**Compact XY piezo flexure stage: product brief**

**Who needs it and why**
- Optics and microscopy laboratories that align fibres, samples and probes to nanometres, where bench space is short.
- The product is a small two-axis piezo stage, guided by flexures, with closed-loop position control.

**Performance**
- Travel: 100 µm along X and along Y, in closed loop.
- Steps of 5 nm or finer, with no backlash.
- First resonance, unloaded: 250 Hz or more.
- X square to Y within 2 mrad.

**Loads**
- 12 N down or 4 N up, centred or on one corner of the load face.
- A 50 N sideways push by hand must leave no damage.

**Size and mass**
- Body within 44 x 44 x 28 mm; cable exits may take 12 mm more on one side.
- No more than 110 g without cables.

**What it must fit**
- Load plates: four M3 screws (ISO 261) on a 30 mm square, and two 1.5 mm dowels on one diagonal, 13.1 mm from the centre in X and in Y.
- Bench: M3 tapped holes on a 30 mm square. Users fasten the complete stage from above, with ISO 7380 screws and a 2 mm key.
- Our controller, 1.5 m away: 0 to 100 V, with −20 to 120 V in reserve. It reads the usual analogue displacement sensors.

**Environment and safety**
- Laboratory or cleanroom air, −10 to 70 °C.
- No grease. Wiped with isopropanol; debris must stay out of the mechanism.
- Touchable metal earthed through the cable, below 0.1 Ω.

**Volume and making**
- 400 a year.
- We have a precision machine shop and a clean assembly room. Trade suppliers cover castings, mouldings, sheet work, springs, ceramics, heat treatment, erosion and coatings.

The designer's answer:

## What 100 µm in a 44 mm square asks

A handy multilayer stack, 5 x 5 x 18 mm, grows 15 µm at 100 V. Travel of 100 µm therefore needs a gain of at least 100 / 15 = 6.7. Each step of gain softens the axis, which the 250 Hz target limits. I size the guides for 15 N down and 5 N up, a quarter above the brief.

| Choice | Taken | Alternative at the brief's limits | Why it loses |
|---|---|---|---|
| Axes | Two crossed tiers | Both drives in one plane | At right angles, side by side, they need 35.1 + 21 = 56 mm |
| Drive | Stack in a steel rhombus | Bare stack | 100 / 15 x 18 = 120 mm long |
| | | Single lever | Its short end swings on an arc and bends the ceramic |
| Guide | Leaves on both sides of the table | Leaves on one side | The table moves on an arc: 0.6 x 0.05² / 7.5 mm = 200 nm sideways |
| Sensor | Capacitor between frame and table | Strain gauge on a leaf | 5 nm strains the leaf by only about 0.05 µm/m |

The tiers share one mechanism. The upper one is inverted and turned 90°, and the two tables are joined. The lower frame stays on the bench, the tables move in X, and the upper frame moves in X and Y with the load. All cables leave the fixed lower frame, so their weight never pulls on the moving parts.

## Leaves cut from the solid

Each body is one piece of 7075-T6: frame, table and four leaves, with no clamped joint to slip. The bodies make up over half of the stage's 95 g. Steel, 2.8 times as dense, would bring it to about 190 g.

A leaf is 7.5 mm long and 7.25 mm high. It is 0.17 mm thick over 3 mm at each end and 0.8 mm thick between. The middle hardly bends, so thickening it adds only about 1% to the stiffness along the travel. At 50 µm the bending stress is 71 700 x 0.05 x 0.085 x 3.75 / 34.9 = 33 MPa, before the notch effect, against a yield of about 500 MPa.

## Turning 15 µm into 114

The rhombus has four arms that rise 1.35 mm over 13.15 mm, which gives 9.7 by geometry. Bending and stretch in its eight hinges, 0.25 mm thick, leave an estimated 7.6: 15 x 7.6 = 114 µm. It is hardened 420 steel. I estimate 250 MPa in the hinges, against a yield of about 1360 MPa.

One foot is screwed to a tongue of the frame, the other to the table, both on the table's centre line in plan. The feet stand on a bed, and the rest hangs 0.3 mm clear of the trench floor.

The ceramic must stay compressed. A spring, squeezed from 11.1 to 7.46 mm at about 5.3 N/mm, pushes the table with 19 N. Through the rhombus that is 19 x 7.6 = 144 N, or 5.8 MPa on 25 mm².

## Keeping heat out of the position

The ceramic hardly grows with heat, but the steel round it does. Two aluminium spacers, 11 mm together, nearly make up the difference:

- Column: 11 x 23.6 + 0.3 x 17 = 265 nm/K. Steel over the same 29.3 mm: 302 nm/K. The 37 nm/K missing, times 7.6, moves the feet 281 nm/K apart.
- Aluminium outgrows steel over the 16.6 mm between the feet: 16.6 x 13.3 = 221 nm/K the other way.

About 0.06 µm/K is left for a stack of 0 ppm/K.

## Stops, lands and the sensor gap

The cuts at the table's two ends are 0.26 mm wide and serve as overload stops. The sensor plates are 0.5 mm apart, so 0.24 mm remains when a stop closes. Four pairs of lands, 0.08 mm apart, keep the tiers from tipping; elsewhere the frames are 0.5 mm apart.

The probe's electrode is 7 x 4 mm: 0.00885 x 28 / 0.5 = 0.5 pF. A guard 1.4 mm wide surrounds it, and the target covers both.

## Bench screws under a closed stage

The lower body has T-slots open to two sides. Screw heads slide in, and a key reaches them through the M3 load holes, which continue as 2.5 mm bores. The user therefore opens nothing.

## Materials and processes at 400 a year

| Piece | Material | Process | What it asks of the shape |
|---|---|---|---|
| Bodies | Aluminium 7075-T6 | Milled, black anodised, then wire-cut | Round pocket corners; flexure cuts straight through; leaves cut last, so their cut faces stay bare |
| Covers | Aluminium 7075-T6 | Laser-cut, countersunk, anodised outside | One sheet thickness |
| Amplifier | Stainless 420 | Sawn, drilled, hardened, ground, wire-cut | One profile |
| Stack spacer | Aluminium 6061-T6 | Sawn, lapped | Parallel ends |
| Stack shim | Stainless 304 | Laser-cut, lapped to 0.02 mm steps | Flat square |
| Preload spring | Stainless 304 | Coiled | Room above solid length |
| Sensor holder | Aluminium 6061-T6 | Laser-cut, tapped, lapped | Parallel faces |
| Probe and target plates | Alumina, gilded | Cut from tape, fired, lapped, metallised | One thickness; solder tab outside the gap |
| Cable ferrule | Brass C260, nickel-plated | Turned | Wall thin enough to crimp |

Bought: stacks, screws, dowel pins, earth tag, lock washer, cable and heat-shrink sleeves.

## Order of assembly

1. Press two pins into the lower table, set the upper body on them and tighten the four joining screws.
2. In each tier, squeeze the spring and release it over its spigots.
3. Bond each stack between its spacers, measure the column and pick a shim. Pinch the amplifier's feet to open its seats and set the column in.
4. Screw the drive down at 50 V, fed through temporary leads, with a 0.33 mm feeler in the stop that the spring closes. The play in the feet's holes lets the table settle in the middle.
5. Bond the targets to the tables and the probes to their holders. Fit the holders and check the gap.
6. Fit the earth tag. Crimp the ferrules on the cables, draw the cables out through the wall, shrink the sleeves and solder the leads. The upper axis's leads rise through a duct in the two frames.
7. Test the stroke, stick on the covers, screw them down and calibrate.

## Check against the brief

- **Travel 100 µm:** to be tested. I estimate 114 µm at 0 to 100 V with a nominal stack. A stack 15% weak gives 97 µm, and the loop then needs the reserve voltage.
- **Steps of 5 nm:** to be tested with the controller. Nothing slides in the guide or the drive.
- **250 Hz:** to be tested. I estimate 0.25 N/µm; even if all 95 g moved, that gives 258 Hz.
- **Squareness 2 mrad:** to be tested. The pins' 0.01 mm play over 9.3 mm allows 1.1 mrad, and the wire-cutting set-up adds to it.
- **12 N down, 4 N up:** to be tested. I estimate that 15 N on one pad sinks that corner 18 µm, against 80 µm at the lands.
- **50 N push:** to be tested. With a stop closed I estimate 430 MPa in the leaves, which is close to the yield of 500 MPa. The notch effect at the leaves' ends and a push at the worst corner have to be worked out before release.
- **Size:** met, 40 x 40 x 25 mm against 44 x 44 x 28, with sleeves 9 mm out on one side against 12.
- **Mass:** met, 95 g against 110 g.
- **Load and bench patterns:** both patterns are met, with M3 holes and T-slots on 30 mm squares, and 1.54 mm holes for the dowels on one diagonal, 13.1 mm from the centre in X and in Y; reaching the bench screws is to be tested. A 2 mm key measures 2.3 mm over its corners, so it has little room in the 2.5 mm bores.
- **−10 to 70 °C:** missed in the worst case. Stacks of −3 to +4 ppm/K drift up to 0.5 µm/K, or 24 µm at 70 °C from 22 °C. A nominal stack has 30 µm in reserve each way, a weak one only 18 µm. The spacers suit a stack of 0 ppm/K. At +4 ppm/K the column grows 64 nm/K too much, and 64 / 13.3 = 4.8 mm of aluminium has to become steel like the amplifier's. At −3 ppm/K it grows 62 nm/K too little and has no room for more aluminium, so a metal that grows 62 / 11 = 5.6 ppm/K more has to be found. The first stacks bought must show which is needed; the model has neither.
- **Earth below 0.1 Ω:** to be tested. The braid has 0.0175 x 1.5 / 0.34 = 0.08 Ω, and the joints add to it. Anodising insulates, so the tag's seat and the faces where the tables meet must be made bare; the model doesn't show this yet.
- **Controller:** the stacks are rated for its full −20 to 120 V; reading 0.5 pF over 1.5 m of cable is to be tested.
- **No grease, debris kept out:** no grease is met; keeping debris out is missed. The covers close both bays, but the gap between the tiers stays open. Adhesive seals the covers, and how it stands isopropanol is to be tested. It doesn't hold them alone, because the stacks' terminals behind them carry up to 120 V: four countersunk M1.6 screws hold each cover, their heads 0.19 mm below the feet and pads. Before release, a soft seal must close the gap, round the outside and round the four key passages; the model still lacks it. About 240 mm of foam 1 mm wide, with an assumed shear modulus of 0.1 MPa, would add 0.1 x 240 / 0.5 = 48 N/mm to the axis's 250 and leave 114 x 250 / 298 = 96 µm. A softer or narrower form has to be worked out, and what it takes from the travel is to be tested.

design.py (build123d, millimetres) builds the pieces and their assembly, and ends with product, the parts list, where each made piece names the folder of its shop programs. Its other words: bodies: what moves as one, the first standing still; joins: how the copies of a body hold; joints: a tree, each at 0 in the pose drawn; springs: their two ends; order: each copy with the way it comes from, and how far; show: about six seconds of the product at work; stands: false if it is held, hung or bolted down; mounted: what a wall, door or bench holds; flexes: a piece that bends as the hinge; carries: the load of its use; yearly: how many are made in a year; spec: the ratings, loads, sizes and flows of such a product; harnesses: wires and cables with their ends, holds and runs, cut to length.

FILE: design.py
"""XY piezo flexure stage: two stacked, amplified axes of 100 um, with capacitive feedback.

Both bodies are built with their outer face (feet or pads) at z = 0 and their travel along x.
The upper one stands on its head, turned by 90 degrees, and the two tables are screwed together.
"""
from math import atan2, degrees, hypot

from build123d import *

# Outside
SIDE, HEIGHT, TIER_GAP, EDGE = 40, 25, 0.5, 0.2
HALF, TABLE_TOP = SIDE / 2, HEIGHT / 2
TIER = TABLE_TOP - TIER_GAP / 2
PAD, FOOT, PAD_R, RELIEF = 8.3, 8.5, 2, 0.3
MOUNT_PITCH, LOAD_D, LOAD_CSK = 30, 3, 3.6  # ISO 261 M3
KEY_D, ROOF_HOLE = 2.5, 3  # a 2 mm hex key reaches the base screws through the load holes
DOWEL_AT, DOWEL_D, DOWEL_CSK = 13.1, 1.55, 1.8  # 1.54 when anodised: a slip fit for ISO 2338 dowels of 1.5
NECK_W, HEAD_W, HEAD_H, HEAD_Z = 3.5, 6.8, 3.3, 8.2  # T-slots for ISO 7380 M3 screws
HEAD_DEPTH, LOAD_DEPTH, DOWEL_DEPTH = 8.3, 6, 3
HEAD_SEAT = 6.4  # a flat seat under each base screw's head
COVER_T, COVER_SEAT, COVER_PLAY, COVER_INSET = 0.61, 0.9, 0.3, 0.2
SCREW_PITCH_Y, SCREW_Z = 11.5, (3.2, 10.1)
SCREW_D, SCREW_L, SCREW_HEAD_D, SCREW_HEAD_H, SCREW_SLOT = 1.6, 3, 3, 1.1, 0.45  # ISO 1207 M1.6x3
SCREW_HOLE, SCREW_BORE, SCREW_SINK = 1.8, 3.3, 1.2
FLAT_HEAD_H, FLAT_RISE = 1, 0.1  # ISO 2009 M1.6x3: the heads stand 0.1 proud of the covers, still below feet and pads
EAR_X, EAR_Y, EAR_R, EAR_TAP, EAR_TAP_CSK = 12, 17.9, 1.9, 3.5, 2.4  # four ears take each cover's screws
EAR_CSK = SCREW_D + 2 * (FLAT_HEAD_H - FLAT_RISE)

# Wiring bay under each cover, and the joint of the tables
WALL, LIP, BAY_W, BAY_FLOOR, MILL_R, PRY_W, PRY_DEPTH = 2, 0.8, 22, 5, 1.7, 4, 0.5
INSIDE, MID_Z = HALF - WALL, (BAY_FLOOR + TIER) / 2
JOINT_PITCH, JOINT_BOSS = 15.6, 5
JOINT_D, JOINT_L, JOINT_HOLE, JOINT_HEAD, JOINT_KEY = 2.5, 12, 2.7, 4.5, 2  # ISO 4762 M2.5x12
PIN_AT, PIN_D, PIN_L, PIN_FIT = 3.3, 2.5, 6, 0.01  # ISO 2338 2.5x6, tight below and sliding above: they set X square to Y
DUCT_AT, DUCT_D, DUCT_CSK = (-7.5, 13), 2.4, 2.8  # through both frames, for the upper axis's leads

# Guide: a centred table with a leaf at each corner, stiffened between its two thin ends
TRAVEL, KERF, ROOT_R, START_W = 0.1, 0.4, 0.15, 1.6
LEAF_X, LEAF_L, LEAF_T, LEAF_END, LEAF_BELLY, TABLE_Y, TONGUE_W = 10, 7.5, 0.17, 3, 0.8, 10, 8.8
STOP_GAP, LAND_D, LAND_GAP = 0.26, 6, 0.08  # overload stops: the cuts at the table's two ends, and four lands between the tiers
GUIDE_X, GUIDE_Y = LEAF_X + LEAF_BELLY / 2 + KERF, TABLE_Y + LEAF_L
TABLE_X = GUIDE_X - STOP_GAP

# Drive: the stack stretches a steel rhombus, whose feet draw together 7.6 times as far
# The aluminium spacers make up what the ceramic grows less than the steel, so that heat hardly moves the table
STACK_W, STACK_L, BEAD_W, BEAD_H, VOLTS = 5, 18, 2, 0.7, 120  # a solder terminal on each electrode
SPACER_L, SHIM_T = 5.5, 0.3  # the shim is picked in steps of 0.02 to suit the column as cured, and goes in dry
SEAT_Y = STACK_L / 2 + SPACER_L + SHIM_T / 2
SEAT_DEPTH, END_W, END_L, WAIST_W = 0.5, 8.6, 2.9, 2
ARM_X, ARM_RISE, ARM_W, HINGE_T, HINGE_L = 3.5, 1.35, 1.6, 0.25, 1
LUG_X, LUG_L, LUG_W, LUG_BEVEL, LUG_PITCH = 8.3, 4.4, 8.4, 1.2, 4.4
LUG_HOLE = 2.4  # the play in these holes centres the axis, one to one, by up to 0.4 either way
DRIVE_D, DRIVE_L, DRIVE_HEAD, DRIVE_KEY = 2, 8, 3.8, 1.5  # ISO 4762 M2x8
BED_L, BED_W, BED_Z, TRENCH_W = 22, 9.4, 8.3, 11.5  # the feet stand on the bed, and the rest hangs free in the trench
DRIVE_Z, TRENCH_Z = BED_Z - STACK_W / 2, BED_Z + RELIEF

# Preload: 19 N on the table keep 135 to 205 N (5 to 8 MPa) on the stack
SPRING_D, SPRING_WIRE, SPRING_COILS, SPRING_FREE, SPIGOT_W, SPIGOT_L = 5, 0.7, 5, 11.1, 2.4, 0.8
SPRING_L, SPRING_ROOM = INSIDE - TABLE_X, SPRING_D + 2 * KERF
SPRING_Y = (TONGUE_W + SPRING_ROOM) / 2 + KERF

# Sensor: 0.5 pF; the holder is lapped to set the gap, and the stop closes before the plates can touch
HOLDER_W, HOLDER_T, HOLDER_Z0, HOLDER_Z1 = 15, 2.5, 1.5, 12
PLATE_W, PLATE_H, PLATE_T, SENSOR_GAP = 10, 7, 0.5, 0.5
TAB_W, TAB_H, TAB_R, GUARD_W, TRACK_W, SCRIBE = 3, 2.5, 0.3, 1.5, 0.4, 0.1
PLATE_Z, TARGET_TAB = BAY_FLOOR + PLATE_H / 2, (PLATE_W - TAB_W) / 2
HOLDER_X = INSIDE - HOLDER_T
NOSE_X = HOLDER_X - 2 * PLATE_T - SENSOR_GAP

# Cables
CABLE_D, CABLES_Y, CABLE_Z = 2.5, (-3.5, 0.7, 7.5), 3
FERRULE_HOLE, FERRULE_D, FERRULE_BORE, CRIMP_L, FLANGE_D, FLANGE_T = 3.4, 3.35, 2.7, 3, 3.9, 0.6
SLEEVE_L, SLEEVE_WALL, SLEEVE_STEP, JACKET_IN = 9, 0.3, 1, 3.5
EARTH_AT, EARTH_DEPTH, TAG_D, TAG_W, TAG_L, TAG_T = (-14.8, -8.8), 4.6, 3.4, 1.6, 3.5, 0.3  # the tag can't reach what moves
WASHER_D, WASHER_HOLE, WASHER_T = 3.6, 1.7, 0.3  # DIN 6798 A 1.7

CORNERS = [(x, y) for x in (-1, 1) for y in (-1, 1)]
MOUNTS = [(x * MOUNT_PITCH / 2, y * MOUNT_PITCH / 2) for x, y in CORNERS]
JOINTS = [(x * JOINT_PITCH / 2, y * JOINT_PITCH / 2) for x, y in CORNERS]
LUGS = [(x * LUG_X, y * LUG_PITCH / 2) for x, y in CORNERS]
DOWELS = [(DOWEL_AT, -DOWEL_AT), (-DOWEL_AT, DOWEL_AT)]
PINS = [(-PIN_AT, -PIN_AT), (PIN_AT, PIN_AT)]
SCREWS = [(y * SCREW_PITCH_Y / 2, z) for y in (-1, 1) for z in SCREW_Z]
EARS = [(x * EAR_X, y * EAR_Y) for x, y in CORNERS]
ON_FLOOR = (Align.CENTER, Align.CENTER, Align.MIN)
HANGING = (Align.CENTER, Align.CENTER, Align.MAX)


def span(x0, x1, y0, y1, mode=Mode.ADD):
    """A rectangle between two x and two y."""
    with Locations(((x0 + x1) / 2, (y0 + y1) / 2)):
        Rectangle(x1 - x0, y1 - y0, mode=mode)


def cross(length, width, inner_r, outer_r):
    """The cross that lies between four corner pads."""
    with BuildSketch() as sketch:
        RectangleRounded(length, width, outer_r)
        RectangleRounded(width, length, outer_r)
        fillet(sketch.vertices().sort_by_distance((0, 0, 0))[:4], inner_r)
    return sketch.sketch


def wire_cuts():
    """The four windows that free the table and its leaves, before their corners are rounded."""
    with BuildSketch() as sketch:
        # Rooms for the table, the leaves, the sensor, the spring and two of the wire's start holes
        Rectangle(2 * GUIDE_X, 2 * (TABLE_Y + KERF))
        with GridLocations(2 * LEAF_X, 0, 2, 1):
            Rectangle(LEAF_BELLY + 2 * KERF, 2 * GUIDE_Y)
        span(0, INSIDE, -PLATE_W / 2 - KERF, PLATE_W / 2 + KERF)
        span(HOLDER_X - KERF, INSIDE, -HOLDER_W / 2 - KERF, HOLDER_W / 2 + KERF)
        span(-INSIDE, -LEAF_X, SPRING_Y - SPRING_ROOM / 2, SPRING_Y + SPRING_ROOM / 2)
        Rectangle(START_W, 2 * (TABLE_Y + START_W))
        # Table with its sensor nose, forked round the frame's tongue, which carries the drive's fixed foot
        with BuildSketch(mode=Mode.SUBTRACT):
            Rectangle(2 * TABLE_X, 2 * TABLE_Y)
            span(0, NOSE_X, -PLATE_W / 2, PLATE_W / 2)
            span(-TABLE_X, STOP_GAP - TRENCH_W / 2, -TONGUE_W / 2 - KERF, TONGUE_W / 2 + KERF, Mode.SUBTRACT)
        span(-INSIDE, -TRENCH_W / 2, -TONGUE_W / 2, TONGUE_W / 2, Mode.SUBTRACT)
        # The spring's two spigots
        with Locations((-INSIDE, SPRING_Y), (-TABLE_X, SPRING_Y)):
            Rectangle(2 * SPIGOT_L, SPIGOT_W, mode=Mode.SUBTRACT)
        # Leaves
        with GridLocations(2 * LEAF_X, TABLE_Y + GUIDE_Y, 2, 2):
            Rectangle(LEAF_T, LEAF_L, mode=Mode.SUBTRACT)
            Rectangle(LEAF_BELLY, LEAF_L - 2 * LEAF_END, mode=Mode.SUBTRACT)
    return sketch.sketch


def pockets():
    """The drive's trench and bed, and the pocket that shapes the spigots from each side."""
    with BuildSketch() as trench:
        RectangleRounded(TRENCH_W, 2 * INSIDE, MILL_R)
    with BuildSketch() as bed:
        RectangleRounded(BED_L, BED_W, MILL_R)
    with BuildSketch() as spring_room, Locations((SPRING_L / 2 - INSIDE, SPRING_Y)):
        RectangleRounded(SPRING_L, SPRING_ROOM, MILL_R)
    return trench.sketch, bed.sketch, spring_room.sketch


def axis_body(duct, pin_hole):
    """What both bodies share: block, bay, guide, and the seats of drive, spring and sensor."""
    trench, bed, spring_room = pockets()
    with BuildPart() as body:
        Box(SIDE, SIDE, TIER, align=ON_FLOOR)
        chamfer(body.edges(), EDGE)
        with Locations(*JOINTS):
            Cylinder(JOINT_BOSS / 2, TABLE_TOP, align=ON_FLOOR)
        with Locations(*MOUNTS):
            Cylinder(LAND_D / 2, TABLE_TOP - LAND_GAP / 2, align=ON_FLOOR)
        extrude(cross(2 * INSIDE, BAY_W, PAD_R, MILL_R), BAY_FLOOR, mode=Mode.SUBTRACT)
        extrude(trench, TRENCH_Z, mode=Mode.SUBTRACT)
        extrude(bed, BED_Z, mode=Mode.SUBTRACT)
        extrude(spring_room, MID_Z - SPIGOT_W / 2, mode=Mode.SUBTRACT)
        extrude(Pos(0, 0, MID_Z + SPIGOT_W / 2) * spring_room, TIER, mode=Mode.SUBTRACT)
        with Locations(Location((*duct, BAY_FLOOR), (180, 0, 0)), Pos(*duct, TIER)):
            CounterSinkHole(DUCT_D / 2, DUCT_CSK / 2, TIER, 90)
        with Locations(*PINS):
            Hole(pin_hole / 2)  # reamed
        with Locations(*LUGS):
            Hole(DRIVE_D / 2)  # tapped
        with BuildSketch() as cuts:
            add(wire_cuts())
            fillet(cuts.vertices(), ROOT_R)
        extrude(amount=TABLE_TOP, mode=Mode.SUBTRACT)
        # Seats for the cover's ears, open to the side
        with BuildSketch():
            with GridLocations(2 * EAR_X, SIDE, 2, 2):
                SlotCenterToCenter(SIDE - 2 * EAR_Y, 2 * (EAR_R + COVER_INSET), 90)
        extrude(amount=COVER_SEAT, mode=Mode.SUBTRACT)
        with Locations(*[Location((*at, COVER_SEAT), (180, 0, 0)) for at in EARS]):
            CounterSinkHole(SCREW_D / 2, EAR_TAP_CSK / 2, EAR_TAP, 90)  # tapped
        with Locations(Plane.YZ.offset(HALF)), Locations(*SCREWS):
            CounterBoreHole(SCREW_HOLE / 2, SCREW_BORE / 2, SCREW_SINK, WALL)
    return body.part


def make_lower_body():
    with BuildPart() as body:
        add(axis_body(DUCT_AT, PIN_D - PIN_FIT))
        # Relief between the feet, and the cover's rebate
        extrude(cross(2 * SIDE, SIDE - 2 * FOOT, PAD_R, MILL_R), RELIEF, mode=Mode.SUBTRACT)
        extrude(cross(SIDE - 2 * LIP, SIDE - 2 * FOOT, PAD_R, MILL_R), COVER_SEAT, mode=Mode.SUBTRACT)
        # T-slots
        with BuildSketch():
            with GridLocations(SIDE, MOUNT_PITCH, 2, 2):
                SlotCenterToCenter(SIDE - MOUNT_PITCH, NECK_W)
        extrude(amount=HEAD_Z, mode=Mode.SUBTRACT)
        with BuildSketch(Plane.YZ.offset(HALF), Plane.YZ.offset(-HALF)):
            with Locations((0, HEAD_Z)), GridLocations(MOUNT_PITCH, 0, 2, 1):
                SlotOverall(HEAD_W, HEAD_H)
        extrude(amount=HEAD_DEPTH, both=True, mode=Mode.SUBTRACT)
        with Locations((0, 0, HEAD_Z)), Locations(*MOUNTS):
            Cylinder(ROOF_HOLE / 2, TIER, align=ON_FLOOR, mode=Mode.SUBTRACT)
            Cylinder(HEAD_SEAT / 2, HEAD_H / 2, align=HANGING, mode=Mode.SUBTRACT)
        # Cable entries
        with BuildSketch(Plane.YZ.offset(-HALF)):
            with Locations(*[(y, CABLE_Z) for y in CABLES_Y]):
                Circle(FERRULE_HOLE / 2)
        extrude(amount=WALL, mode=Mode.SUBTRACT)
        with Locations(*JOINTS):
            Hole(JOINT_D / 2)  # tapped
        with Locations((*EARTH_AT, BAY_FLOOR)):
            Cylinder(SCREW_D / 2, EARTH_DEPTH, align=ON_FLOOR, mode=Mode.SUBTRACT)  # tapped
    return body.part


def make_upper_body():
    with BuildPart() as body:
        add(axis_body(DUCT_AT[::-1], PIN_D + PIN_FIT))
        extrude(cross(2 * SIDE, SIDE - 2 * PAD, PAD_R, MILL_R), COVER_SEAT, mode=Mode.SUBTRACT)
        with Locations(*MOUNTS), Locations(Rot(180, 0, 0)):
            CounterSinkHole(LOAD_D / 2, LOAD_CSK / 2, LOAD_DEPTH, 90)
            Hole(KEY_D / 2)
        with Locations(*DOWELS), Locations(Rot(180, 0, 0)):
            CounterSinkHole(DOWEL_D / 2, DOWEL_CSK / 2, DOWEL_DEPTH, 90)
        with Locations(*JOINTS):
            Hole(JOINT_HOLE / 2)
    return body.part


def cover_sheet(outline):
    """A sheet with four ears, countersunk from its outer face at z = 0."""
    with BuildPart() as sheet:
        extrude(outline, COVER_T)
        with Locations(*EARS):
            Cylinder(EAR_R, COVER_T, align=ON_FLOOR)
        with Locations(*[Location((*at, 0), (180, 0, 0)) for at in EARS]):
            CounterSinkHole(SCREW_HOLE / 2, EAR_CSK / 2, COVER_T, 90)
    return sheet.part


def make_top_cover():
    return cover_sheet(cross(SIDE - 2 * COVER_INSET, SIDE - 2 * (PAD + COVER_PLAY), PAD_R + COVER_PLAY, EDGE))


def make_bottom_cover():
    with BuildPart() as cover:
        add(cover_sheet(cross(SIDE - 2 * (LIP + COVER_INSET), SIDE - 2 * (FOOT + COVER_INSET), PAD_R + COVER_INSET, MILL_R)))
        with Locations((0, HALF - LIP - COVER_INSET)):
            Box(PRY_W, 2 * PRY_DEPTH, COVER_T, align=ON_FLOOR, mode=Mode.SUBTRACT)  # a blade lifts it here
    return cover.part


def amplifier_outline():
    """Two end blocks and two feet, joined by four slanted arms with a hinge at each end, before the corners are rounded."""
    root, waist = SEAT_Y - SEAT_DEPTH, WAIST_W / 2
    length, slant = hypot(ARM_RISE, root - waist), degrees(atan2(ARM_RISE, root - waist))
    with BuildSketch() as sketch:
        span(LUG_X - LUG_L / 2, LUG_X + LUG_L / 2, 0, LUG_W / 2)
        chamfer(sketch.vertices().sort_by_distance((0, 0, 0))[-1], LUG_BEVEL)
        span(ARM_X + ARM_RISE - ARM_W / 2, LUG_X, 0, waist)
        with Locations(Location((ARM_X + ARM_RISE / 2, (root + waist) / 2), slant)):
            Rectangle(HINGE_T, length + HINGE_L)
            Rectangle(ARM_W, length - 2 * HINGE_L)
        span(0, END_W / 2, root, SEAT_Y + END_L)
        span(0, STACK_W / 2 + ROOT_R, root, SEAT_Y, Mode.SUBTRACT)
        mirror(about=Plane.XZ)
        mirror(about=Plane.YZ)
    return sketch.sketch


def make_amplifier():
    with BuildPart() as amplifier:
        with BuildSketch() as outline:
            add(amplifier_outline())
            fillet(outline.vertices(), ROOT_R)
        extrude(amount=STACK_W)
        with Locations(*LUGS):
            Hole(LUG_HOLE / 2)
    return amplifier.part


def make_piezo_stack():
    with BuildPart() as stack:
        Box(STACK_W, STACK_W, STACK_L)
        Box(STACK_W + 2 * BEAD_H, BEAD_W, BEAD_W)
    return stack.part


def make_stack_spacer():
    with BuildPart() as spacer:
        Box(STACK_W, STACK_W, SPACER_L, align=ON_FLOOR)
    return spacer.part


def make_stack_shim():
    with BuildPart() as shim:
        Box(STACK_W, STACK_W, SHIM_T, align=ON_FLOOR)
    return shim.part


def make_dowel_pin():
    with BuildPart() as pin:
        Cylinder(PIN_D / 2, PIN_L, align=ON_FLOOR)
        chamfer(pin.edges().filter_by(GeomType.CIRCLE), EDGE)
    return pin.part


def make_earth_tag():
    with BuildPart() as tag:
        with BuildSketch():
            Circle(TAG_D / 2)
            span(-TAG_W / 2, TAG_W / 2, 0, TAG_L)
        extrude(amount=TAG_T)
        Hole(SCREW_HOLE / 2)
    return tag.part


def make_lock_washer():  # drawn without its teeth
    with BuildPart() as washer:
        Cylinder(WASHER_D / 2, WASHER_T, align=ON_FLOOR)
        Hole(WASHER_HOLE / 2)
    return washer.part


def make_preload_spring():  # the room that its coils take
    with BuildPart() as spring:
        Cylinder(SPRING_D / 2, SPRING_L, align=ON_FLOOR)
        Hole(SPRING_D / 2 - SPRING_WIRE)
    return spring.part


def make_sensor_holder():
    with BuildPart() as holder:
        with BuildSketch():
            span(-HOLDER_W / 2, HOLDER_W / 2, HOLDER_Z0, HOLDER_Z1)
        extrude(amount=HOLDER_T)
        with Locations(*SCREWS):
            Hole(SCREW_D / 2)
    return holder.part


def sensor_plate(tab_x):
    """Lapped alumina, with a tab that takes the solder joints out of the gap."""
    with BuildPart() as plate:
        with BuildSketch() as outline:
            Rectangle(PLATE_W, PLATE_H)
            with Locations((tab_x, -(PLATE_H + TAB_H) / 2)):
                Rectangle(TAB_W, TAB_H)
            fillet(outline.vertices(), TAB_R)
        extrude(amount=PLATE_T)
    return plate.part


def make_target_plate():  # its whole face is one electrode, which covers the probe's guard as well
    return sensor_plate(TARGET_TAB)


def make_probe_plate():  # a groove parts the electrode and its track from a guard three gaps wide
    with BuildPart() as plate:
        add(sensor_plate(0))
        with BuildSketch(Plane.XY.offset(PLATE_T)):
            for grow, mode in ((2 * SCRIBE, Mode.ADD), (0, Mode.SUBTRACT)):
                Rectangle(PLATE_W - 2 * GUARD_W + grow, PLATE_H - 2 * GUARD_W + grow, mode=mode)
                Rectangle(TRACK_W + grow, PLATE_H, align=(Align.CENTER, Align.MAX), mode=mode)
        extrude(amount=-SCRIBE, mode=Mode.SUBTRACT)
    return plate.part


def make_cable_ferrule():  # its flange bears inside the wall, and its outer end is crimped on the cable; drawn before crimping
    with BuildPart() as ferrule:
        Cylinder(FLANGE_D / 2, FLANGE_T, align=HANGING)
        Cylinder(FERRULE_D / 2, WALL + CRIMP_L, align=ON_FLOOR)
        Hole(FERRULE_BORE / 2)
    return ferrule.part


def make_bend_sleeve():  # as shrunk over crimp and cable
    with BuildPart() as sleeve:
        Cylinder(FERRULE_D / 2 + SLEEVE_WALL, CRIMP_L + SLEEVE_STEP, align=ON_FLOOR)
        Cylinder(CABLE_D / 2 + SLEEVE_WALL, SLEEVE_L, align=ON_FLOOR)
        Cylinder(FERRULE_D / 2, CRIMP_L, align=ON_FLOOR, mode=Mode.SUBTRACT)
        Hole(CABLE_D / 2)
    return sleeve.part


def make_slotted_screw():
    with BuildPart() as screw:
        Cylinder(SCREW_HEAD_D / 2, SCREW_HEAD_H, align=ON_FLOOR)
        fillet(screw.edges().sort_by(Axis.Z)[-1], EDGE)
        Cylinder(SCREW_D / 2, SCREW_L, align=HANGING)
        with Locations((0, 0, SCREW_HEAD_H)):
            Box(SCREW_HEAD_D, SCREW_SLOT, SCREW_SLOT, align=HANGING, mode=Mode.SUBTRACT)
    return screw.part


def make_cover_screw():
    with BuildPart() as screw:
        Cylinder(SCREW_HEAD_D / 2, FLAT_HEAD_H, align=HANGING)
        chamfer(screw.edges().sort_by(Axis.Z)[0], (SCREW_HEAD_D - SCREW_D) / 2)
        Cylinder(SCREW_D / 2, SCREW_L, align=HANGING)
        Box(SCREW_HEAD_D, SCREW_SLOT, SCREW_SLOT, align=HANGING, mode=Mode.SUBTRACT)
    return screw.part


def cap_screw(d, length, head, key):
    with BuildPart() as screw:
        Cylinder(head / 2, d, align=ON_FLOOR)
        Cylinder(d / 2, length, align=HANGING)
        with BuildSketch(Plane.XY.offset(d)):
            RegularPolygon(key / 2, 6, major_radius=False)
        extrude(amount=-d / 2, mode=Mode.SUBTRACT)
    return screw.part


def make_joining_screw():
    return cap_screw(JOINT_D, JOINT_L, JOINT_HEAD, JOINT_KEY)


def make_drive_screw():
    return cap_screw(DRIVE_D, DRIVE_L, DRIVE_HEAD, DRIVE_KEY)


def facing(way, x, y=0, z=0):
    """A place whose z points along +x (way 1) or -x (way -1), and whose y points up."""
    return Location(Plane((x, y, z), x_dir=(0, way, 0), z_dir=(way, 0, 0)))


def in_column(run):
    """A place on the stack's axis, so far from the amplifier's first seat."""
    return Location(Plane((0, run - SEAT_Y, DRIVE_Z), x_dir=(1, 0, 0), z_dir=(0, 1, 0)))


LOWER = Location()
UPPER = Location(Plane((0, 0, HEIGHT), x_dir=(0, 1, 0), z_dir=(0, 0, -1)))
TIERS = [LOWER, UPPER]
SLOT_ANGLES = [45, 55, 115, 170]

if __name__ == "__main__":
    amplifier, stack, spacer, shim = make_amplifier(), make_piezo_stack(), make_stack_spacer(), make_stack_shim()
    spring, holder, probe, target = make_preload_spring(), make_sensor_holder(), make_probe_plate(), make_target_plate()
    slotted, joining, drive_screw, pin = make_slotted_screw(), make_joining_screw(), make_drive_screw(), make_dowel_pin()
    ferrule, sleeve, cover_screw = make_cable_ferrule(), make_bend_sleeve(), make_cover_screw()
    assembly = Compound(children=[
        LOWER * make_lower_body(),  # Lower body-1
        UPPER * make_upper_body(),  # Upper body-1
        LOWER * Pos(0, 0, COVER_SEAT - COVER_T) * make_bottom_cover(),  # Bottom cover-1
        UPPER * Pos(0, 0, COVER_SEAT - COVER_T) * make_top_cover(),  # Top cover-1
        *[t * Pos(0, 0, BED_Z - STACK_W) * amplifier for t in TIERS],  # Amplifier
        *[t * in_column(SPACER_L + STACK_L / 2) * stack for t in TIERS],  # Piezo stack
        *[t * in_column(run) * spacer for t in TIERS for run in (0, SPACER_L + STACK_L)],  # Stack spacer
        *[t * in_column(2 * SPACER_L + STACK_L) * shim for t in TIERS],  # Stack shim
        *[t * Location((*at, BED_Z - STACK_W), (180, 0, 0)) * drive_screw for t in TIERS for at in LUGS],  # Drive screw
        *[t * facing(1, -INSIDE, SPRING_Y, MID_Z) * spring for t in TIERS],  # Preload spring
        *[t * facing(1, HOLDER_X) * holder for t in TIERS],  # Sensor holder
        *[t * facing(-1, HOLDER_X, 0, PLATE_Z) * probe for t in TIERS],  # Probe plate
        *[t * facing(1, NOSE_X, 0, PLATE_Z) * target for t in TIERS],  # Target plate
        *[t * facing(1, HALF - SCREW_SINK, *at) * Rot(0, 0, a) * slotted for t in TIERS for at, a in zip(SCREWS, SLOT_ANGLES)],  # Slotted screw
        Pos(*EARTH_AT, BAY_FLOOR - TAG_T) * make_earth_tag(),  # Earth tag-1
        Pos(*EARTH_AT, BAY_FLOOR - TAG_T - WASHER_T) * make_lock_washer(),  # Lock washer-1
        Location((*EARTH_AT, BAY_FLOOR - TAG_T - WASHER_T), (180, 0, 0)) * slotted,  # Slotted screw-9
        *[Pos(x, y, TABLE_TOP - PIN_L / 2) * pin for x, y in PINS],  # Dowel pin
        *[Pos(x, y, HEIGHT - BAY_FLOOR) * joining for x, y in JOINTS],  # Joining screw
        *[facing(-1, -INSIDE, y, CABLE_Z) * ferrule for y in CABLES_Y],  # Cable ferrule
        *[facing(-1, -HALF, y, CABLE_Z) * sleeve for y in CABLES_Y],  # Bend sleeve
        *[t * Location((*at, COVER_SEAT - COVER_T - FLAT_RISE), (180, 0, 0)) * Rot(0, 0, a) * cover_screw for t in TIERS for at, a in zip(EARS, SLOT_ANGLES)],  # Cover screw
    ])


def copies(piece, *numbers):
    return [f"{piece}-{n}" for n in numbers]


def point(tier, *xyz):
    return [round(v, 3) for v in (tier * Pos(*xyz)).position]


def way(tier, *xyz):
    return point(Location((0, 0, 0), tier.orientation), *xyz)


def axis_joins(n, body):
    """Epoxy bonds the plates and the column. The column's ends bear dry, under beads of silicone, so an overload cannot pull the ceramic."""
    near, far = copies("Stack spacer", 2 * n - 1, 2 * n)
    pairs = [(f"Probe plate-{n}", f"Sensor holder-{n}"), (f"Target plate-{n}", body), (near, f"Piezo stack-{n}"), (far, f"Piezo stack-{n}"),
             (near, f"Amplifier-{n}"), (far, f"Stack shim-{n}"), (f"Stack shim-{n}", f"Amplifier-{n}")]
    return [[a, b, "glue"] for a, b in pairs]


def axis_steps(n, tier):
    bay, ahead, behind = way(tier, 0, 0, -1), way(tier, 1, 0, 0), way(tier, -1, 0, 0)
    return [
        {"put": [f"Preload spring-{n}"], "from": bay, "travel": 15},  # squeezed by tweezers in its coils, and let go over the spigots
        {"group": f"column {n}", "steps": [{"put": [f"Piezo stack-{n}"]},
                                           {"put": [f"Stack spacer-{2 * n - 1}"], "from": way(tier, 0, -1, 0), "travel": 5},
                                           {"put": [f"Stack spacer-{2 * n}"], "from": way(tier, 0, 1, 0), "travel": 5},
                                           {"put": [f"Stack shim-{n}"], "from": way(tier, 0, 1, 0), "travel": 5}]},
        {"group": f"drive {n}", "steps": [{"put": [f"Amplifier-{n}"]},  # on a flat plate; its feet, pinched by 0.5, open the seats by 0.05
                                          {"put": [f"@column {n}"], "from": bay, "travel": 10}]},
        {"put": [f"@drive {n}"], "from": bay, "travel": 15},
        # Tightened at 50 V, with a feeler of 0.33 in the stop that the spring closes: the table then settles in the middle
        {"put": copies("Drive screw", *range(4 * n - 3, 4 * n + 1)), "from": bay, "travel": 15},
        {"put": [f"Target plate-{n}"], "from": bay, "travel": 15},
        {"group": f"probe {n}", "steps": [{"put": [f"Sensor holder-{n}"]},
                                          {"put": [f"Probe plate-{n}"], "from": behind, "travel": 5}]},
        {"put": [f"@probe {n}"], "from": bay, "travel": 15},
        {"put": copies("Slotted screw", *range(4 * n - 3, 4 * n + 1)), "from": ahead, "travel": 8}]  # locked with lacquer


def dab(on, tier, at, along):
    """Adhesive that holds leads down; they hang free from one dab to the next."""
    return {"by": "glue", "on": on, "at": point(tier, *at), "along": way(tier, *along)}


def duct_dabs(dy):
    """The leads are potted in the duct's two mouths, and flex between them."""
    x, y = DUCT_AT
    return {"duct foot": dab("Lower body-1", LOWER, (x, y + dy, BAY_FLOOR + 1), (0, 0, 1)),
            "duct head": dab("Upper body-1", LOWER, (x, y + dy, HEIGHT - BAY_FLOOR - 1), (0, 0, 1))}


def cable(n, name, kind, cores, far, outside, ends, holds, runs):
    """Its jacket ends in the bay, clear of the ferrule, and its cores run on unbroken. It goes on for 1.5 m to a plug on the controller"""
    y, ferrule = CABLES_Y[n], f"Cable ferrule-{n + 1}"
    return {"name": name, "after": f"Bend sleeve-{n + 1}",
            "ends": {"far": {"by": "open", "at": far, "out": [1, 0, 0]},
                     "strip": {"by": "strip", "at": [JACKET_IN - HALF, y, CABLE_Z], "along": [1, 0, 0]}, **ends},
            "holds": {"grip": {"by": ferrule, "at": [-HALF - CRIMP_L / 2, y, CABLE_Z], "along": [1, 0, 0]}, **holds},
            "runs": [["far", *outside, "grip", CRIMP_L / 2 + JACKET_IN, "strip"], *runs],
            "cables": [{"kind": kind, "d": CABLE_D, "from": "far", "to": "strip", "cores": cores}]}


def sensor_cable(n, axis, body, far, outside, holds, run, to_probe, to_nose):
    """Probe and target each have a coax of their own, screened right up to the plate."""
    tier, tab_z = TIERS[n], BAY_FLOOR - TAB_H / 2
    ends = {end: {"on": f"{end.title()} plate-{n + 1}", "by": "solder", "at": point(tier, x, y, tab_z), "out": way(tier, -0.5, -1, 0),
                  "pins": {"1": point(tier, x, y, tab_z), "2": point(tier, x, y - TAB_W / 3, tab_z)}}
            for end, x, y in (("probe", HOLDER_X - PLATE_T, 0), ("target", NOSE_X, TARGET_TAB))}
    cores = [[f"{axis}_{net}", pin, pin, colour, 0.001]
             for net, pin, colour in zip(("PROBE", "GUARD", "TARGET", "SCREEN"), "1234", ("red", "black", "white", "blue"))]
    holds = holds | {"nose": dab(body, tier, (12.5, -1, 4.4), (0, 1, 0))}
    harness = cable(2 * n, f"{axis} sensor cable", "twin coax, black", cores, far, outside, ends, holds,
                    [run, [run[-1], *to_probe, "probe"], [run[-1], *to_nose, "nose", 4, "target"]])
    harness["cables"] += [{"kind": "micro coax", "d": 0.4, "from": "strip", "to": end, "cores": pair} for end, pair in zip(ends, (cores[:2], cores[2:]))]
    return harness


def drive_cable(far, outside, holds, runs):
    """A pair of cores for each stack. The braid is the protective earth, 0.08 ohm to the plug, and goes to the tag in a sleeve."""
    ends = {"earth": {"on": "Earth tag-1", "by": "solder", "at": [EARTH_AT[0], EARTH_AT[1] + TAG_L - 0.8, BAY_FLOOR - TAG_T], "out": [0.6, 1, -0.3]}}
    cores, wires = [], []
    for n, (axis, tier) in enumerate(zip("XY", TIERS), 1):
        holds = holds | {f"{axis} column": dab(f"Stack spacer-{2 * n - 1}", tier, (0, -10, 2.6), (0, 1, 0))}
        for net, side, colour in ((f"{axis}_DRIVE", -1, "red"), (f"{axis}_RETURN", 1, "black")):
            pin = str(len(cores) + 1)
            ends[net] = {"on": f"Piezo stack-{n}", "by": "solder", "out": way(tier, 0, -0.6, -1),
                         "at": point(tier, side * (STACK_W + BEAD_H) / 2, 0, DRIVE_Z - BEAD_W / 2)}
            cores.append([net, pin, pin, colour, 0.01])
            wires.append([net, f"strip.{pin}", f"{net}.1", f"AWG34 PTFE {colour}", 0.01])
            runs = [*runs, [f"{axis} column", 10.8, point(tier, 2 * side, -4, 2.2), net]]
    cores.append(["PE", "5", "5", "green-yellow 0.34 mm2", 0])
    wires.append(["PE", "strip.5", "earth.1", "0.34 mm2 PTFE green-yellow"])
    return cable(1, "Drive cable", "4x0.02 screened cable, black, 250 V", cores, far, outside, ends, holds, runs) | {"wires": wires}


BLACK = "#38353a anodised"
STROKE = [-TRAVEL / 2, TRAVEL / 2]  # closed loop, drawn at 50 V; the open loop has 0.114 at 0 to 100 V and 0.16 at -20 to 120 V

product = {
    "name": "XY piezo flexure stage",
    "yearly": 400,
    "pieces": {  # the bodies' plate is stress-relieved (T651), and the spring's wire is drawn to spring temper
        "Lower body": {"folder": "lower_body", "material": "aluminium 7075-T6", "finish": BLACK},
        "Upper body": {"folder": "upper_body", "material": "aluminium 7075-T6", "finish": BLACK},
        "Bottom cover": {"folder": "bottom_cover", "material": "aluminium 7075-T6", "finish": BLACK},
        "Top cover": {"folder": "top_cover", "material": "aluminium 7075-T6", "finish": BLACK},
        "Amplifier": {"folder": "amplifier", "material": "stainless steel 420", "finish": "stainless steel"},
        "Stack spacer": {"folder": "stack_spacer", "material": "aluminium 6061-T6", "finish": "aluminium"},
        "Stack shim": {"folder": "stack_shim", "material": "stainless steel 304", "finish": "stainless steel"},
        "Preload spring": {"folder": "preload_spring", "material": "stainless steel 304", "finish": "stainless steel"},
        "Sensor holder": {"folder": "sensor_holder", "material": "aluminium 6061-T6", "finish": "aluminium"},
        "Probe plate": {"folder": "probe_plate", "material": "ceramic Al2O3", "finish": "gold"},
        "Target plate": {"folder": "target_plate", "material": "ceramic Al2O3", "finish": "gold"},
        "Cable ferrule": {"folder": "cable_ferrule", "material": "brass C260", "finish": "nickel"},
        "Piezo stack": {"bought": "multilayer piezo stack actuator 5 x 5 x 18 with solder terminals, -20 to 120 V, 15 um at 100 V, 1.5 uF, 850 N, 0.15 W",
                        "material": "ceramic PZT", "finish": "ivory ceramic", "grams": 3.6},
        "Slotted screw": {"bought": "slotted cheese head screw ISO 1207 M1.6x3 A2", "material": "stainless steel 304", "finish": "stainless steel",
                          "threads": [{"male": True, "d": SCREW_D, "pitch": 0.35, "from": [0, 0, 0], "to": [0, 0, -SCREW_L]}]},
        "Cover screw": {"bought": "slotted countersunk screw ISO 2009 M1.6x3 A2", "material": "stainless steel 304", "finish": "stainless steel",
                        "threads": [{"male": True, "d": SCREW_D, "pitch": 0.35, "from": [0, 0, -FLAT_HEAD_H], "to": [0, 0, -SCREW_L]}]},
        "Earth tag": {"bought": "solder tag for M1.6, tinned brass", "material": "brass C260", "finish": "tin"},
        "Lock washer": {"bought": "toothed lock washer DIN 6798 A 1.7 A2", "material": "stainless steel 304", "finish": "stainless steel"},
        "Bend sleeve": {"bought": "adhesive-lined heat-shrink sleeve 4.8/1.6, black", "material": "TPE", "finish": "black rubber"},
        "Dowel pin": {"bought": "ISO2338 2.5x6", "finish": "stainless steel"},
        "Drive screw": {"bought": "ISO4762 M2x8", "finish": "stainless steel"},
        "Joining screw": {"bought": "ISO4762 M2.5x12", "finish": "stainless steel"}},
    # Each body is listed with its frame. Its table, though of one piece with it, belongs to "tables", and carries all that is
    # listed there. Each drive is listed with its fixed foot: the other foot goes with the table, and the stack half as far
    "bodies": {
        "base": ["Lower body-1"],
        "tables": copies("Joining screw", 1, 2, 3, 4) + copies("Dowel pin", 1, 2) + copies("Target plate", 1, 2),
        "top": ["Upper body-1", "Top cover-1", "Amplifier-2", "Piezo stack-2", "Stack shim-2", "Preload spring-2", "Sensor holder-2", "Probe plate-2"]
        + copies("Stack spacer", 3, 4) + copies("Drive screw", 5, 6, 7, 8) + copies("Slotted screw", 5, 6, 7, 8) + copies("Cover screw", 5, 6, 7, 8)},
    # The covers lie on a peelable, conductive adhesive between bare faces, which earths them; the ferrules are bonded with conductive epoxy
    "joins": axis_joins(1, "Lower body-1") + axis_joins(2, "Upper body-1") + [["Top cover-1", "Upper body-1", "glue"]]
    + [[c, "Lower body-1", "glue"] for c in ["Bottom cover-1"] + copies("Cable ferrule", 1, 2, 3)]
    + [[f"Bend sleeve-{n}", f"Cable ferrule-{n}", "glue"] for n in (1, 2, 3)] + [[c, "Lower body-1", "press"] for c in copies("Dowel pin", 1, 2)],
    "joints": [  # nothing slides: four leaves of each body bend, and its stack drives it through the amplifier
        {"name": "x", "type": "slide", "on": "base", "moves": "tables", "at": point(LOWER, LEAF_X, TABLE_Y + LEAF_L / 2, MID_Z), "axis": [1, 0, 0],
         "range": STROKE, "flexes": "Lower body-1"},
        {"name": "y", "type": "slide", "on": "tables", "moves": "top", "at": point(UPPER, LEAF_X, TABLE_Y + LEAF_L / 2, MID_Z), "axis": [0, 1, 0],
         "range": STROKE, "flexes": "Upper body-1"}],
    "springs": [{"copy": f"Preload spring-{n}", "from": [frame, point(tier, -INSIDE, SPRING_Y, MID_Z)],
                 "to": ["tables", point(tier, -TABLE_X, SPRING_Y, MID_Z)]} for n, frame, tier in ((1, "base", LOWER), (2, "top", UPPER))],
    "order": [
        {"put": ["Lower body-1"]},
        {"put": copies("Dowel pin", 1, 2), "from": [0, 0, 1], "travel": 10},  # the table is backed by a post in the trench
        {"put": ["Upper body-1"], "from": [0, 0, 1], "travel": 15},
        {"put": copies("Joining screw", 1, 2, 3, 4), "from": [0, 0, 1], "travel": 20},  # 0.5 N m, with thread locker
        *axis_steps(1, LOWER), *axis_steps(2, UPPER),
        *[{"put": [c], "from": [0, 0, -1], "travel": 10} for c in ("Earth tag-1", "Lock washer-1", "Slotted screw-9")],
        # Each ferrule is crimped on its cable at the bench, to a hexagon of 2.9; the cable, still without its plug, is drawn out through the wall
        *[{"put": [c], "path": [[WALL + CRIMP_L + 0.5, 0, 0], [0, 0, -10]]} for c in copies("Cable ferrule", 1, 2, 3)],
        *[{"put": [c], "from": [-1, 0, 0], "travel": 10} for c in copies("Bend sleeve", 1, 2, 3)],  # each slides along its cable, and is shrunk over the crimp
        {"put": ["Bottom cover-1"], "from": [0, 0, -1], "travel": 10},
        {"put": copies("Cover screw", 1, 2, 3, 4), "from": [0, 0, -1], "travel": 10},
        {"put": ["Top cover-1"], "from": [0, 0, 1], "travel": 10},
        {"put": copies("Cover screw", 5, 6, 7, 8), "from": [0, 0, 1], "travel": 10}],
    "harnesses": [
        sensor_cable(0, "X", "Lower body-1", [-65, 0.5, 3.3], [43.8, [-42, -2.3, 3.5]],
                     {"rear": dab("Lower body-1", LOWER, (-8, -13.5, 4), (0.5, -1, -0.1)),
                      "front": dab("Lower body-1", LOWER, (7.5, -13, 4), (0.8, 1, 0.1)),
                      "fork": dab("Lower body-1", LOWER, (12.4, -7.5, 4.2), (0.5, 1, 0))},
                     ["strip", 15, [-12, -6.5, 2.2], "rear", 19, [-3, -16, 2.2], [3, -16, 2.2], "front", 7.5, "fork"], [7], [6.7, [13, -4, 3.6]]),
        drive_cable([-65, 3, 2.5], [43.7, [-42, 0.7, 2.5]],
                    {"X frame": dab("Lower body-1", LOWER, (-6.8, -11.3, 3.8), (0.8, -1, -0.2)),
                     "Y frame": dab("Upper body-1", UPPER, (7, -12, 3.8), (-1, -0.8, -0.1)), **duct_dabs(-0.45)},
                    [["strip", 9, [-13.3, -2, 3.8], "earth"], ["strip", 18, [-11.7, -3, 2.2], "X frame", 10.5, [-2.5, -13.5, 2.2], "X column"],
                     ["strip", 19, [-12, 4, 2.5], [-8, 10, 2.2], "duct foot", 13.2, "duct head", 10, "Y frame", 10.5, point(UPPER, 2.5, -13.5, 2.2), "Y column"]]),
        sensor_cable(1, "Y", "Upper body-1", [-65, 5.6, 2.8], [43.6, [-42, 7, 3]], duct_dabs(0.6),
                     ["strip", 14, [-10.5, 10.5, 2], "duct foot", 13.2, "duct head"], [8], [9])],
    "show": [{"move": {"x": x * TRAVEL / 2, "y": y * TRAVEL / 2}, "seconds": 1} for x, y in ((-1, -1), (1, -1), (1, 1), (-1, 1), (-1, -1), (0, 0))],
    "carries": [{"on": ["Upper body-1"], "newtons": 15}],
    # The volts are DC from the controller's current-limited amplifiers. The length counts the cables' sleeves.
    # The lower body's holes are open T-slots
    "spec": {"size": [SIDE + SLEEVE_L, SIDE, HEIGHT], "volts": VOLTS, "watts": 0.3, "range_c": [-20, 80], "grams": 95,
             "mates": [["Upper body-1", "M3"], ["Upper body-1", f"holes {MOUNT_PITCH}"], ["Lower body-1", f"holes {MOUNT_PITCH}"]],
             "loads": [{"on": "Upper body-1", "newtons": 5, "way": [0, 0, 1]}]},
    "stands": False,
    "mounted": ["Lower body-1"],
}
